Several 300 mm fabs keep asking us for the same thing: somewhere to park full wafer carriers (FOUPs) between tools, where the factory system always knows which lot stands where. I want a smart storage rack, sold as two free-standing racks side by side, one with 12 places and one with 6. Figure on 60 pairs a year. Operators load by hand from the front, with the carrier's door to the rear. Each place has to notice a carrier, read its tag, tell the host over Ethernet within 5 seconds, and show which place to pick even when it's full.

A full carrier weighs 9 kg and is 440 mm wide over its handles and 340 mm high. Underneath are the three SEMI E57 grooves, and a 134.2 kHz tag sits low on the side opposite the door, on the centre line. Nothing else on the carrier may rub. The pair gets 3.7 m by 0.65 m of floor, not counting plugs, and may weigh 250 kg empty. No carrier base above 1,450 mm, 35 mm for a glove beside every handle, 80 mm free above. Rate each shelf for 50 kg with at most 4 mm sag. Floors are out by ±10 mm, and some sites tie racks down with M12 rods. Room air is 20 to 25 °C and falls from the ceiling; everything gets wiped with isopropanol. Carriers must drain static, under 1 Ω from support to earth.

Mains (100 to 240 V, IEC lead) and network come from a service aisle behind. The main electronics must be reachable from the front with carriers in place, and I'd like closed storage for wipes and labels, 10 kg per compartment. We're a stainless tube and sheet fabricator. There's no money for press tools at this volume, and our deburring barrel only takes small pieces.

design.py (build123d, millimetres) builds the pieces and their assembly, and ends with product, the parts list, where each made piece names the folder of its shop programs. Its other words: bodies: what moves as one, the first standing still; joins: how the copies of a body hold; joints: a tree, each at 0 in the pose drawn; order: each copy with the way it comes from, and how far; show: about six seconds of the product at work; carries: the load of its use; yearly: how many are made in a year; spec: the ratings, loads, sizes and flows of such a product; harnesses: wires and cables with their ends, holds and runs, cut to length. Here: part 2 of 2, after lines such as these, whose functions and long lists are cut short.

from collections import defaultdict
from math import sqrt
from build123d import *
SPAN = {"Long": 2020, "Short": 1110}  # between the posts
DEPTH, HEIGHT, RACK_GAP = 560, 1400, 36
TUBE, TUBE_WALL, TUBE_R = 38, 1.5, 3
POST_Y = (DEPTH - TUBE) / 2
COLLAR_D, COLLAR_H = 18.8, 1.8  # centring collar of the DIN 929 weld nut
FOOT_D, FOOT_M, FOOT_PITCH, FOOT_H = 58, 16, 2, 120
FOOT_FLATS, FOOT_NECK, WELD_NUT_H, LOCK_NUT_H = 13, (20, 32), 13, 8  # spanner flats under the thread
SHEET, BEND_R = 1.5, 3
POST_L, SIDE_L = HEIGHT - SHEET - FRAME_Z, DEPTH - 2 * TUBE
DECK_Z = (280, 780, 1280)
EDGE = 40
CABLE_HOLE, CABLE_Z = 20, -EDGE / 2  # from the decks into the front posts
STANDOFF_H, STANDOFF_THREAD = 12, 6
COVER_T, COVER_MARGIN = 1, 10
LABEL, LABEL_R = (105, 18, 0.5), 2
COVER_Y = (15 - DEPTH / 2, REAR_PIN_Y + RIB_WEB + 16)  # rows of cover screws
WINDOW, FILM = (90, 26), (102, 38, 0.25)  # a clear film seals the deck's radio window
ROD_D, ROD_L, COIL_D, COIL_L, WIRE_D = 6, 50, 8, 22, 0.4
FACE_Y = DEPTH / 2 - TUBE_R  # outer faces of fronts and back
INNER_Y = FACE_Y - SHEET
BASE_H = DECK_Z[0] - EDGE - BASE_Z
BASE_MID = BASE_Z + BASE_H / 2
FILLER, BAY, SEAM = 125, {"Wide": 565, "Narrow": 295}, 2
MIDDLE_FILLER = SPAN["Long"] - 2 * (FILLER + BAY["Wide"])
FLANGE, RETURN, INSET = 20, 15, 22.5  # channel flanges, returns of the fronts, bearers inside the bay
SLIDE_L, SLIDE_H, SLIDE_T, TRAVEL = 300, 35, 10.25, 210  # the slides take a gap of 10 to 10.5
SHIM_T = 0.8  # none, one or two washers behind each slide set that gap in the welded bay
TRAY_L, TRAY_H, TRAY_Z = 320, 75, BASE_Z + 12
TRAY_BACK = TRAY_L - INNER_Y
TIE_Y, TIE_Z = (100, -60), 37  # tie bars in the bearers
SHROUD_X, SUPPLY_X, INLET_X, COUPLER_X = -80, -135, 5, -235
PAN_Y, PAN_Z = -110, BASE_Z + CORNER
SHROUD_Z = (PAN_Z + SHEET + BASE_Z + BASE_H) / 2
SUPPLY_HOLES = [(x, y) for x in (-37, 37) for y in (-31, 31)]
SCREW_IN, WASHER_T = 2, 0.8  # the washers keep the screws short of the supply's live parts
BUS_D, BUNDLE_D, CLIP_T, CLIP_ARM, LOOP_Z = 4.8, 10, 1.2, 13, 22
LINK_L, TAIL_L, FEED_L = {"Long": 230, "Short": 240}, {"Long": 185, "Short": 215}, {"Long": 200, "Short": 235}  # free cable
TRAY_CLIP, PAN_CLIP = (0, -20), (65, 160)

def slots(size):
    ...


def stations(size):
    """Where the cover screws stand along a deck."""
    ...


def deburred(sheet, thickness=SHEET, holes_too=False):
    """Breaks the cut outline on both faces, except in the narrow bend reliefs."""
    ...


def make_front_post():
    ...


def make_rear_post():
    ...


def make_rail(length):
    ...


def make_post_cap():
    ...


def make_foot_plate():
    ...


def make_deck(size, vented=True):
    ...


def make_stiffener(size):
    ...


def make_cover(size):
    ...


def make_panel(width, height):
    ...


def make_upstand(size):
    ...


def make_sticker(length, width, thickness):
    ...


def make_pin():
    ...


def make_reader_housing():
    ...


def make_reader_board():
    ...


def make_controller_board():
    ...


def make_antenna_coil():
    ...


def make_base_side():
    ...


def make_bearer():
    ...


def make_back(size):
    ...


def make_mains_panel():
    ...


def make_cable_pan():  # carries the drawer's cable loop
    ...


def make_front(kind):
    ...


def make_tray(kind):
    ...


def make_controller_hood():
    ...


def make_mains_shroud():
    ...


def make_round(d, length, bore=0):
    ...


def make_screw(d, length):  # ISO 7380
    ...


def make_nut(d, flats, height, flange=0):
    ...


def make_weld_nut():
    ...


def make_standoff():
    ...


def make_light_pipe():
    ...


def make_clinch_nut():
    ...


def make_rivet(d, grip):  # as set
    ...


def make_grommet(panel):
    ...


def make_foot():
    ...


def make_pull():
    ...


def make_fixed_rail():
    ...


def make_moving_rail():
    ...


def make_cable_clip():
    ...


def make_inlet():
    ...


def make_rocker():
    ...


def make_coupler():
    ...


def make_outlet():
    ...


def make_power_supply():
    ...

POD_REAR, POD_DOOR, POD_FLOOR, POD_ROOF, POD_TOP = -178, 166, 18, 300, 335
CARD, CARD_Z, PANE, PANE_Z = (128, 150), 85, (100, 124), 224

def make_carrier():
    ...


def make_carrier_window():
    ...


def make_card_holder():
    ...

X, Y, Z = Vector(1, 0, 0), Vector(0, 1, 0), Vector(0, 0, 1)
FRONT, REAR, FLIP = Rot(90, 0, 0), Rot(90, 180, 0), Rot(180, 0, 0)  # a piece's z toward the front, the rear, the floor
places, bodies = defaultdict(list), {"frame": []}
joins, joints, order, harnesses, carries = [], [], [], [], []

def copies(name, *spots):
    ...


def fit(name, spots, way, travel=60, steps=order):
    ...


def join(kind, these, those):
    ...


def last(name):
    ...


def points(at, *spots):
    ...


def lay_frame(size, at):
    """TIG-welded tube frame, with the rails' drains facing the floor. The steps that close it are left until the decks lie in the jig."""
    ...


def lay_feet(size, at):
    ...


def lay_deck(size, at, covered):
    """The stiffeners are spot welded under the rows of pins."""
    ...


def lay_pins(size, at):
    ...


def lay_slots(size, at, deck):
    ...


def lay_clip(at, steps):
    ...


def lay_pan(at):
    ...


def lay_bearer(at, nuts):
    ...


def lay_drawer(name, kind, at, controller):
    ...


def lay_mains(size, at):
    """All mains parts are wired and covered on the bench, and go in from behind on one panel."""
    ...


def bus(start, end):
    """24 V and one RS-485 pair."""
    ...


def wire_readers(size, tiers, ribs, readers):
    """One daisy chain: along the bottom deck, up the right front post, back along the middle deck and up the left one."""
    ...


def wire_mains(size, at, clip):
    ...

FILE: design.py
def wire_drawer(size, at, bearer, clips, reader):
    eye, wall, high, z = SHEET + CLIP_T + BUNDLE_D / 2, INSET - BAY["Wide"] / 2 + BUS_D / 2, BASE_MID + TIE_Z, TRAY_Z + LOOP_Z
    lan, fan, tray, pan, *ties = points(at, (COUPLER_X, FACE_Y - 30, SHROUD_Z), (0, TRAY_CLIP[1] - 30, TRAY_Z + eye), (*TRAY_CLIP, TRAY_Z + eye),
                                        (*PAN_CLIP, PAN_Z + eye), *[(wall, y, high) for y in TIE_Y])
    harnesses.append({
        "name": f"{size} drawer", "after": last("Tray grommet"),
        "ends": {**{ref: {"board": last("Controller board"), "ref": ref, "out": Y} for ref in ("J1", "J2", "J3")}, "reader": {"board": reader, "ref": "J1"},
                 "lan": {"on": last("Coupler"), "by": "RJ45", "at": lan, "out": -Y, "row": X, "fitted_in_place": True},
                 "supply": {"on": last("Outlet"), "by": "Mini-Fit 2x1", "at": points(places["Outlet"][-1], (0, 0, 3))[0], "out": -Y, "row": X}},
        "holds": {"fan": {"at": fan, "along": Y}, "tray": {"by": clips[0], "at": tray, "along": Y}, "pan": {"by": clips[1], "at": pan, "along": X},
                  **{f"tie {k}": {"tie": bearer, "at": tie, "along": Y} for k, tie in enumerate(ties, 1)}},
        "runs": [["J1", 90, "fan"], ["J2", 90, "fan"], ["J3", 80, "fan"], ["fan", 30, "tray"],
                 {"via": ["tray", 520, *points(at, (0, TRAY_BACK, z), (30, 95, z), (160, 80, z), (225, 150, z), (170, 210, z), (110, 165, z - 15)), "pan"], "cover": "braid"},
                 ["pan", 230, *points(at, (10, 130, z - 10), (-40, 100, z), (-65, 140, SHROUD_Z)), "supply"],
                 ["pan", 400, *points(at, (-80, 135, z - 15), (COUPLER_X + 20, 140, SHROUD_Z)), "lan"],
                 ["pan", 380, *points(at, (-80, 140, z), (wall + 30, 145, high)), "tie 1", 162, "tie 2", FEED_L[size],
                  *points(at, (wall, -130, high), (wall + 10, -185, DECK_Z[0] - 20)), "reader"]],
        "cables": [bus("J2", "reader"), {"kind": "slim Cat6", "d": 3.8, "from": "J3", "to": "lan"},
                   {"kind": "2x0.34 cable", "d": 4.4, "from": "supply", "to": "J1", "cores": [["VIN", "1", "1", "red", 0.4], ["GND", "2", "2", "black", 0.4]]}]})


def lay_rack(size, side, kinds, empty=None):
    half = SPAN[size] / 2
    at = Pos(side * (half + TUBE + RACK_GAP / 2), 0)
    bays = [at * Pos(s * (half - FILLER - BAY[kind] / 2), 0) for s, kind in zip((-1, 1), kinds)]
    front, rear, rails, closing = lay_frame(size, at)
    # The base panels are stitch welded to the frame; bearers and long panels to the bottom deck too
    pan, walls, panels = lay_pan(bays[0] * Pos(0, 0, PAN_Z)), [], []
    for s, post in zip((-1, 1), front):
        join("weld", fit("Base side", [at * Pos(s * half, 0, BASE_MID) * Rot(0, 90 + 90 * s, 0)], Z, 120), rails[:2])
        bearers = [lay_bearer(bays[k] * Pos(s * (BAY[kind] / 2 - INSET), 0, BASE_MID) * Rot(0, 90 - 90 * s, 0), nuts=k == 0) for k, kind in enumerate(kinds)]
        join("weld", bearers, rails[:2])
        walls.append(bearers[0])
        panels += bearers
        join("weld", fit("End filler", [at * Pos(s * (half - FILLER / 2), -FACE_Y, BASE_MID) * FRONT], -Y), [post, rails[0]])
    join("weld", pan, walls)
    join("weld", fit("End filler", [at * Pos(FILLER / 2 - half, INNER_Y, BASE_MID) * FRONT], Y), [rear[0], rails[1]])
    panels += fit(f"{size} back", [at * Pos((FILLER + BAY["Wide"]) / 2, INNER_Y, BASE_MID) * FRONT], Y)
    join("weld", panels[-1:], [rear[1], rails[1]])
    if size == "Long":
        panels += fit("Middle filler", [at * Pos(0, -FACE_Y, BASE_MID) * FRONT], -Y)
        join("weld", panels[-1:], rails[:1])
    tiers = [at * Pos(0, 0, z) for z in DECK_Z]
    decks, ribs = zip(*[lay_deck(size, tier, covered=k > 0) for k, tier in enumerate(tiers)])
    join("weld", sum(decks, []), front + rear)
    join("weld", decks[0], panels)
    upstand = fit(f"{size} upstand", [at * Pos(0, POST_Y - 10, (DECK_Z[-1] + HEIGHT - TUBE) / 2) * FRONT], Y)
    join("weld", upstand, decks[-1] + rails[-1:])
    order.extend(closing)  # the right end frame is clamped against rails and decks, so that no deck is forced between posts
    # All else is fitted to the passivated weldment
    pins = [lay_pins(size, tier) for tier in tiers]
    readers = [lay_slots(size, tier, deck) for tier, deck in zip(tiers, decks)]
    lay_feet(size, at)
    for s, some, post in ((1, tiers[:2], front[1:]), (-1, tiers[1:], front[:1])):
        join("snap", fit("Post grommet", [tier * Pos(s * half, -POST_Y, CABLE_Z) * Rot(0, -90 * s, 0) for tier in some], -s * X, 20), post)
    wire_readers(size, tiers, ribs, readers)
    for k, kind in enumerate(kinds):
        lay_drawer(f"{size.lower()} drawer {k + 1}", kind, bays[k], controller=k == 0)
    clips = last("Cable clip"), lay_clip(bays[0] * Pos(*PAN_CLIP, PAN_Z) * Rot(0, 0, 90), order)
    lay_mains(size, bays[0])
    wire_mains(size, bays[0], clips[1])
    wire_drawer(size, bays[0], walls[0], clips, readers[0][0])
    fit(f"{size} cover", [tier * Pos(0, 0, -EDGE) for tier in tiers[1:]], -Z)
    fit("Screw M4", [tier * Pos(x, y, -EDGE - COVER_T) * FLIP for tier in tiers[1:] for x in stations(size) for y in COVER_Y], -Z)
    return [(tier * Pos(x, 0), pins[t][3 * k:3 * k + 3]) for t, tier in enumerate(tiers) for k, x in enumerate(slots(size)) if (t, k) != empty]


def lay_carrier(at, lifted):
    pod = copies("Carrier", at) + copies("Carrier window", at * Pos(0, POD_REAR, PANE_Z) * FRONT) + copies("Card holder", at * Pos(0, POD_REAR, CARD_Z) * FRONT)
    order.append({"put": pod, "path": [30 * Z, -DEPTH * Y]})
    if lifted:
        name = pod[0].lower()
        bodies[name] = pod
        joints.append({"name": name, "type": "slide", "on": "frame", "moves": name, "at": at.position, "axis": Z, "range": [0, 100], "loose": True})


seats = lay_rack("Long", -1, ("Wide", "Wide"), empty=(2, 1)) + lay_rack("Short", 1, ("Wide", "Narrow"))
for number, (seat, _) in enumerate(seats, 1):
    lay_carrier(seat, lifted=number in (10, 17))


def placed(name, piece):
    return [spot * piece for spot in places[name]]


if __name__ == "__main__":
    assembly = Compound(children=[
        *placed("Front post", make_front_post()),  # Front post
        *placed("Rear post", make_rear_post()),  # Rear post
        *placed("Side rail", make_rail(SIDE_L)),  # Side rail
        *placed("Post cap", make_post_cap()),  # Post cap
        *placed("Foot plate", make_foot_plate()),  # Foot plate
        *placed("Long rail", make_rail(SPAN["Long"])),  # Long rail
        *placed("Long deck", make_deck("Long")),  # Long deck
        *placed("Closed deck", make_deck("Long", vented=False)),  # Closed deck
        *placed("Long stiffener", deburred(make_stiffener("Long"))),  # Long stiffener
        *placed("Long cover", deburred(make_cover("Long"), COVER_T, holes_too=True)),  # Long cover
        *placed("Long upstand", make_upstand("Long")),  # Long upstand
        *placed("Long back", make_back("Long")),  # Long back
        *placed("Short rail", make_rail(SPAN["Short"])),  # Short rail
        *placed("Short deck", make_deck("Short")),  # Short deck
        *placed("Short stiffener", deburred(make_stiffener("Short"))),  # Short stiffener
        *placed("Short cover", deburred(make_cover("Short"), COVER_T, holes_too=True)),  # Short cover
        *placed("Short upstand", make_upstand("Short")),  # Short upstand
        *placed("Short back", make_back("Short")),  # Short back
        *placed("Base side", deburred(make_base_side())),  # Base side
        *placed("Bearer", deburred(make_bearer())),  # Bearer
        *placed("Cable pan", deburred(make_cable_pan())),  # Cable pan
        *placed("End filler", deburred(make_panel(FILLER, BASE_H))),  # End filler
        *placed("Middle filler", deburred(make_panel(MIDDLE_FILLER, BASE_H))),  # Middle filler
        *placed("Wide front", deburred(make_front("Wide"))),  # Wide front
        *placed("Wide tray", make_tray("Wide")),  # Wide tray
        *placed("Narrow front", deburred(make_front("Narrow"))),  # Narrow front
        *placed("Narrow tray", make_tray("Narrow")),  # Narrow tray
        *placed("Controller hood", make_controller_hood()),  # Controller hood
        *placed("Mains panel", deburred(make_mains_panel())),  # Mains panel
        *placed("Mains shroud", make_mains_shroud()),  # Mains shroud
        *placed("Pin", make_pin()),  # Pin
        *placed("Label", make_sticker(*LABEL)),  # Label
        *placed("Window film", make_sticker(*FILM)),  # Window film
        *placed("Reader housing", make_reader_housing()),  # Reader housing
        *placed("Antenna coil", make_antenna_coil()),  # Antenna coil
        *placed("Reader board", make_reader_board()),  # Reader board
        *placed("Controller board", make_controller_board()),  # Controller board
        *placed("Ferrite rod", make_round(ROD_D, ROD_L)),  # Ferrite rod
        *placed("Light pipe", make_light_pipe()),  # Light pipe
        *placed("Foot", make_foot()),  # Foot
        *placed("Weld nut", make_weld_nut()),  # Weld nut
        *placed("Lock nut", make_nut(FOOT_M, 24, LOCK_NUT_H)),  # Lock nut
        *placed("Flange nut", make_nut(6, 10, 6, flange=14.2)),  # Flange nut
        *placed("Earth stud", make_round(6, 12) + make_round(7.5, 1)),  # Earth stud
        *placed("Clinch nut", make_clinch_nut()),  # Clinch nut
        *placed("Standoff", make_standoff()),  # Standoff
        *placed("Screw M3", make_screw(3, 6)),  # Screw M3
        *placed("Screw M4", make_screw(4, 6)),  # Screw M4
        *placed("Supply screw", make_screw(3, 4)),  # Supply screw
        *placed("Supply washer", make_round(9, WASHER_T, bore=3.2)),  # Supply washer
        *placed("Slide shim", make_round(9, SHIM_T, bore=4.3)),  # Slide shim
        *placed("Pull rivet", make_rivet(3.2, 2 * SHEET)),  # Pull rivet
        *placed("Slide rivet", make_rivet(4, SHEET + 1.2)),  # Slide rivet
        *placed("Pull", make_pull()),  # Pull
        *placed("Fixed rail", make_fixed_rail()),  # Fixed rail
        *placed("Moving rail", make_moving_rail()),  # Moving rail
        *placed("Post grommet", make_grommet(TUBE_WALL)),  # Post grommet
        *placed("Tray grommet", make_grommet(SHEET)),  # Tray grommet
        *placed("Cable clip", make_cable_clip()),  # Cable clip
        *placed("Inlet", make_inlet()),  # Inlet
        *placed("Rocker", make_rocker()),  # Rocker
        *placed("Coupler", make_coupler()),  # Coupler
        *placed("Outlet", make_outlet()),  # Outlet
        *placed("Power supply", make_power_supply()),  # Power supply
        *placed("Carrier", make_carrier()),  # Carrier
        *placed("Carrier window", make_carrier_window()),  # Carrier window
        *placed("Card holder", make_card_holder()),  # Card holder
    ])


def made(name, material="stainless steel 304", finish="brushed stainless steel"):
    return {name: {"folder": name.lower().replace(" ", "_"), "material": material, "finish": finish}}


def bought(what, grams, material="stainless steel 304", finish="stainless steel", **more):
    return {"bought": what, "material": material, "finish": finish, "grams": grams, **more}


def standard(what):
    return {"bought": what, "material": "stainless steel 304", "finish": "stainless steel"}


def thread(male, d, pitch, start, end, at=(0, 0)):
    return {"male": male, "d": d, "pitch": pitch, "from": [*at, start], "to": [*at, end]}


STAINLESS = ["Front post", "Rear post", "Side rail", "Post cap", "Foot plate", "Base side", "Bearer", "Cable pan", "End filler", "Middle filler",
             "Controller hood", "Mains panel", "Mains shroud", "Closed deck", *[f"{kind} {piece}" for kind in BAY for piece in ("front", "tray")],
             *[f"{size} {piece}" for size in SPAN for piece in ("rail", "deck", "stiffener", "cover", "upstand", "back")]]
SLIDE = "stainless partial-extension ball slide 35 x 300 with hold-in detent, opens 210, 20 kg"
INLET = "IEC appliance inlet C14 with two-pole switch and 2 A slow fuse, prewired, 250 V, snap-in"
FOUP = "FOUP for 25 wafers of 300 mm with 134.2 kHz tag"

product = {
    "name": "Smart FOUP storage e-racks, 12 and 6 slots",
    "yearly": 60,
    "pieces": {
        **{name: made(name)[name] for name in STAINLESS},
        **made("Pin", finish="polished stainless steel"),
        **made("Label", "PET", "white plastic"),
        **made("Window film", "PET", "clear"),  # a static-dissipative grade, self-adhesive round its rim
        **made("Reader housing", "PC ESD", "black plastic"),
        **made("Antenna coil", "copper winding", "copper"),
        **made("Reader board", "FR4", "green plastic"),
        **made("Controller board", "FR4", "green plastic"),
        "Ferrite rod": bought("ferrite antenna rod 6 x 50, MnZn, initial permeability 2000", 7, "ferrite", "dark grey plastic"),
        "Light pipe": bought("sealed press-fit light pipe 4 x 10, ribbed, diffused dome 5, for 1.5 mm panels", 0.2, "PC", "clear"),
        "Foot": bought("stainless levelling foot M16 x 100, base 58, 800 kg", 330, finish="polished stainless steel", threads=[thread(True, FOOT_M, FOOT_PITCH, FOOT_NECK[1], FOOT_H)]),
        "Weld nut": bought("hexagon weld nut M16, DIN 929, A2", 29, threads=[thread(False, FOOT_M, FOOT_PITCH, -COLLAR_H, WELD_NUT_H)]),
        "Flange nut": bought("serrated flange nut M6, DIN 6923, A2", 3.8, threads=[thread(False, 6, 1, 0, 6)]),
        "Earth stud": bought("weld stud M6 x 12, ISO 13918 PT, A2", 2.5, threads=[thread(True, 6, 1, 1, 12)]),
        "Lock nut": standard("ISO4035 M16"),
        "Clinch nut": bought("self-clinching nut M4 for stainless sheet, precipitation hardened", 0.65, "stainless steel 17-4PH",
                             threads=[thread(False, 4, 0.7, 2, -0.9)]),
        "Standoff": bought("self-clinching standoff M3 x 12 for stainless sheet, blind, barrel 5.4, hardened", 1.8, "stainless steel 420",
                           threads=[thread(False, 3, 0.5, STANDOFF_H, STANDOFF_H - STANDOFF_THREAD)]),
        "Slide shim": standard("ISO7089 M4"),
        "Screw M3": standard("ISO7380 M3x6"),
        "Screw M4": standard("ISO7380 M4x6"),
        "Supply screw": standard("ISO7380 M3x4"),
        "Supply washer": bought("large washer 3.2 x 9 x 0.8, A2", 0.35),
        "Pull rivet": bought("stainless blind rivet 3.2 x 8, dome, grip 3 to 5", 0.6, set=True),
        "Slide rivet": bought("stainless blind rivet 4 x 8, dome, grip 2.5 to 4.5", 1.3, set=True),
        "Pull": bought("stainless recessed pull 120 x 54", 95),
        "Fixed rail": bought(SLIDE, 128),
        "Moving rail": bought(SLIDE, 97),
        "Post grommet": bought("rubber grommet for a 20 mm hole, 20 x 15, 1.5 mm panel", 1.9, "rubber", "black rubber", flexible=True),
        "Tray grommet": bought("rubber grommet for a 20 mm hole, 20 x 15, 1.5 mm panel", 1.9, "rubber", "black rubber", flexible=True),
        "Cable clip": bought("nylon P-clip 10 mm, 10 wide, M4, black", 0.9, "PA6", "black plastic", flexible=True),
        "Inlet": bought(INLET, 27, "PA6", "black plastic"),
        "Rocker": bought(INLET, 1.5, "PC", "red plastic"),
        "Coupler": bought("RJ45 panel coupler Cat6, snap-in", 9, "ABS", "black plastic"),
        "Outlet": bought("latching panel socket, 2 ways at 4.2, snap-in, with leads, 9 A", 3, "PA6", "white plastic"),
        "Power supply": bought("enclosed power supply 100-240 V to 24 V 50 W, 99 x 82 x 30", 230, "aluminium", "aluminium",
                               threads=[thread(False, 3, 0.5, 0, SCREW_IN, p) for p in SUPPLY_HOLES]),
        "Carrier": bought(FOUP, 8400, "PC", "black plastic", prop=True),
        "Carrier window": bought(FOUP, 35, "PC", "#3c4150 plastic", prop=True),
        "Card holder": bought(FOUP, 60, "PC", "white plastic", prop=True),
    },
    "bodies": bodies,
    "joins": joins,
    "joints": joints,
    "order": order,
    "harnesses": harnesses,
    "carries": carries,
    "show": [
        {"move": {"carrier-10": 100, "carrier-17": 100}, "seconds": 1.5},
        {"light": True, "seconds": 0.5},
        {"move": {"carrier-10": 0, "carrier-17": 0}, "seconds": 1.5},
        {"move": {"long drawer 1": TRAVEL, "short drawer 1": TRAVEL}, "seconds": 1.5},
        {"move": {"long drawer 1": 0, "short drawer 1": 0}, "seconds": 1},
    ],
    "spec": {
        "size": [sum(SPAN.values()) + 3 * TUBE + RACK_GAP + FOOT_D, 2 * POST_Y + FOOT_D, HEIGHT],
        "wafer": 300, "range_c": [20, 25], "volts": 230, "watts": 15, "grams": 214000,
        "mates": [[seats[k][1][0], "load port", seats[k][0].position, Z] for k in (0, 5, 9, 11, 14, 16)],
    },
}
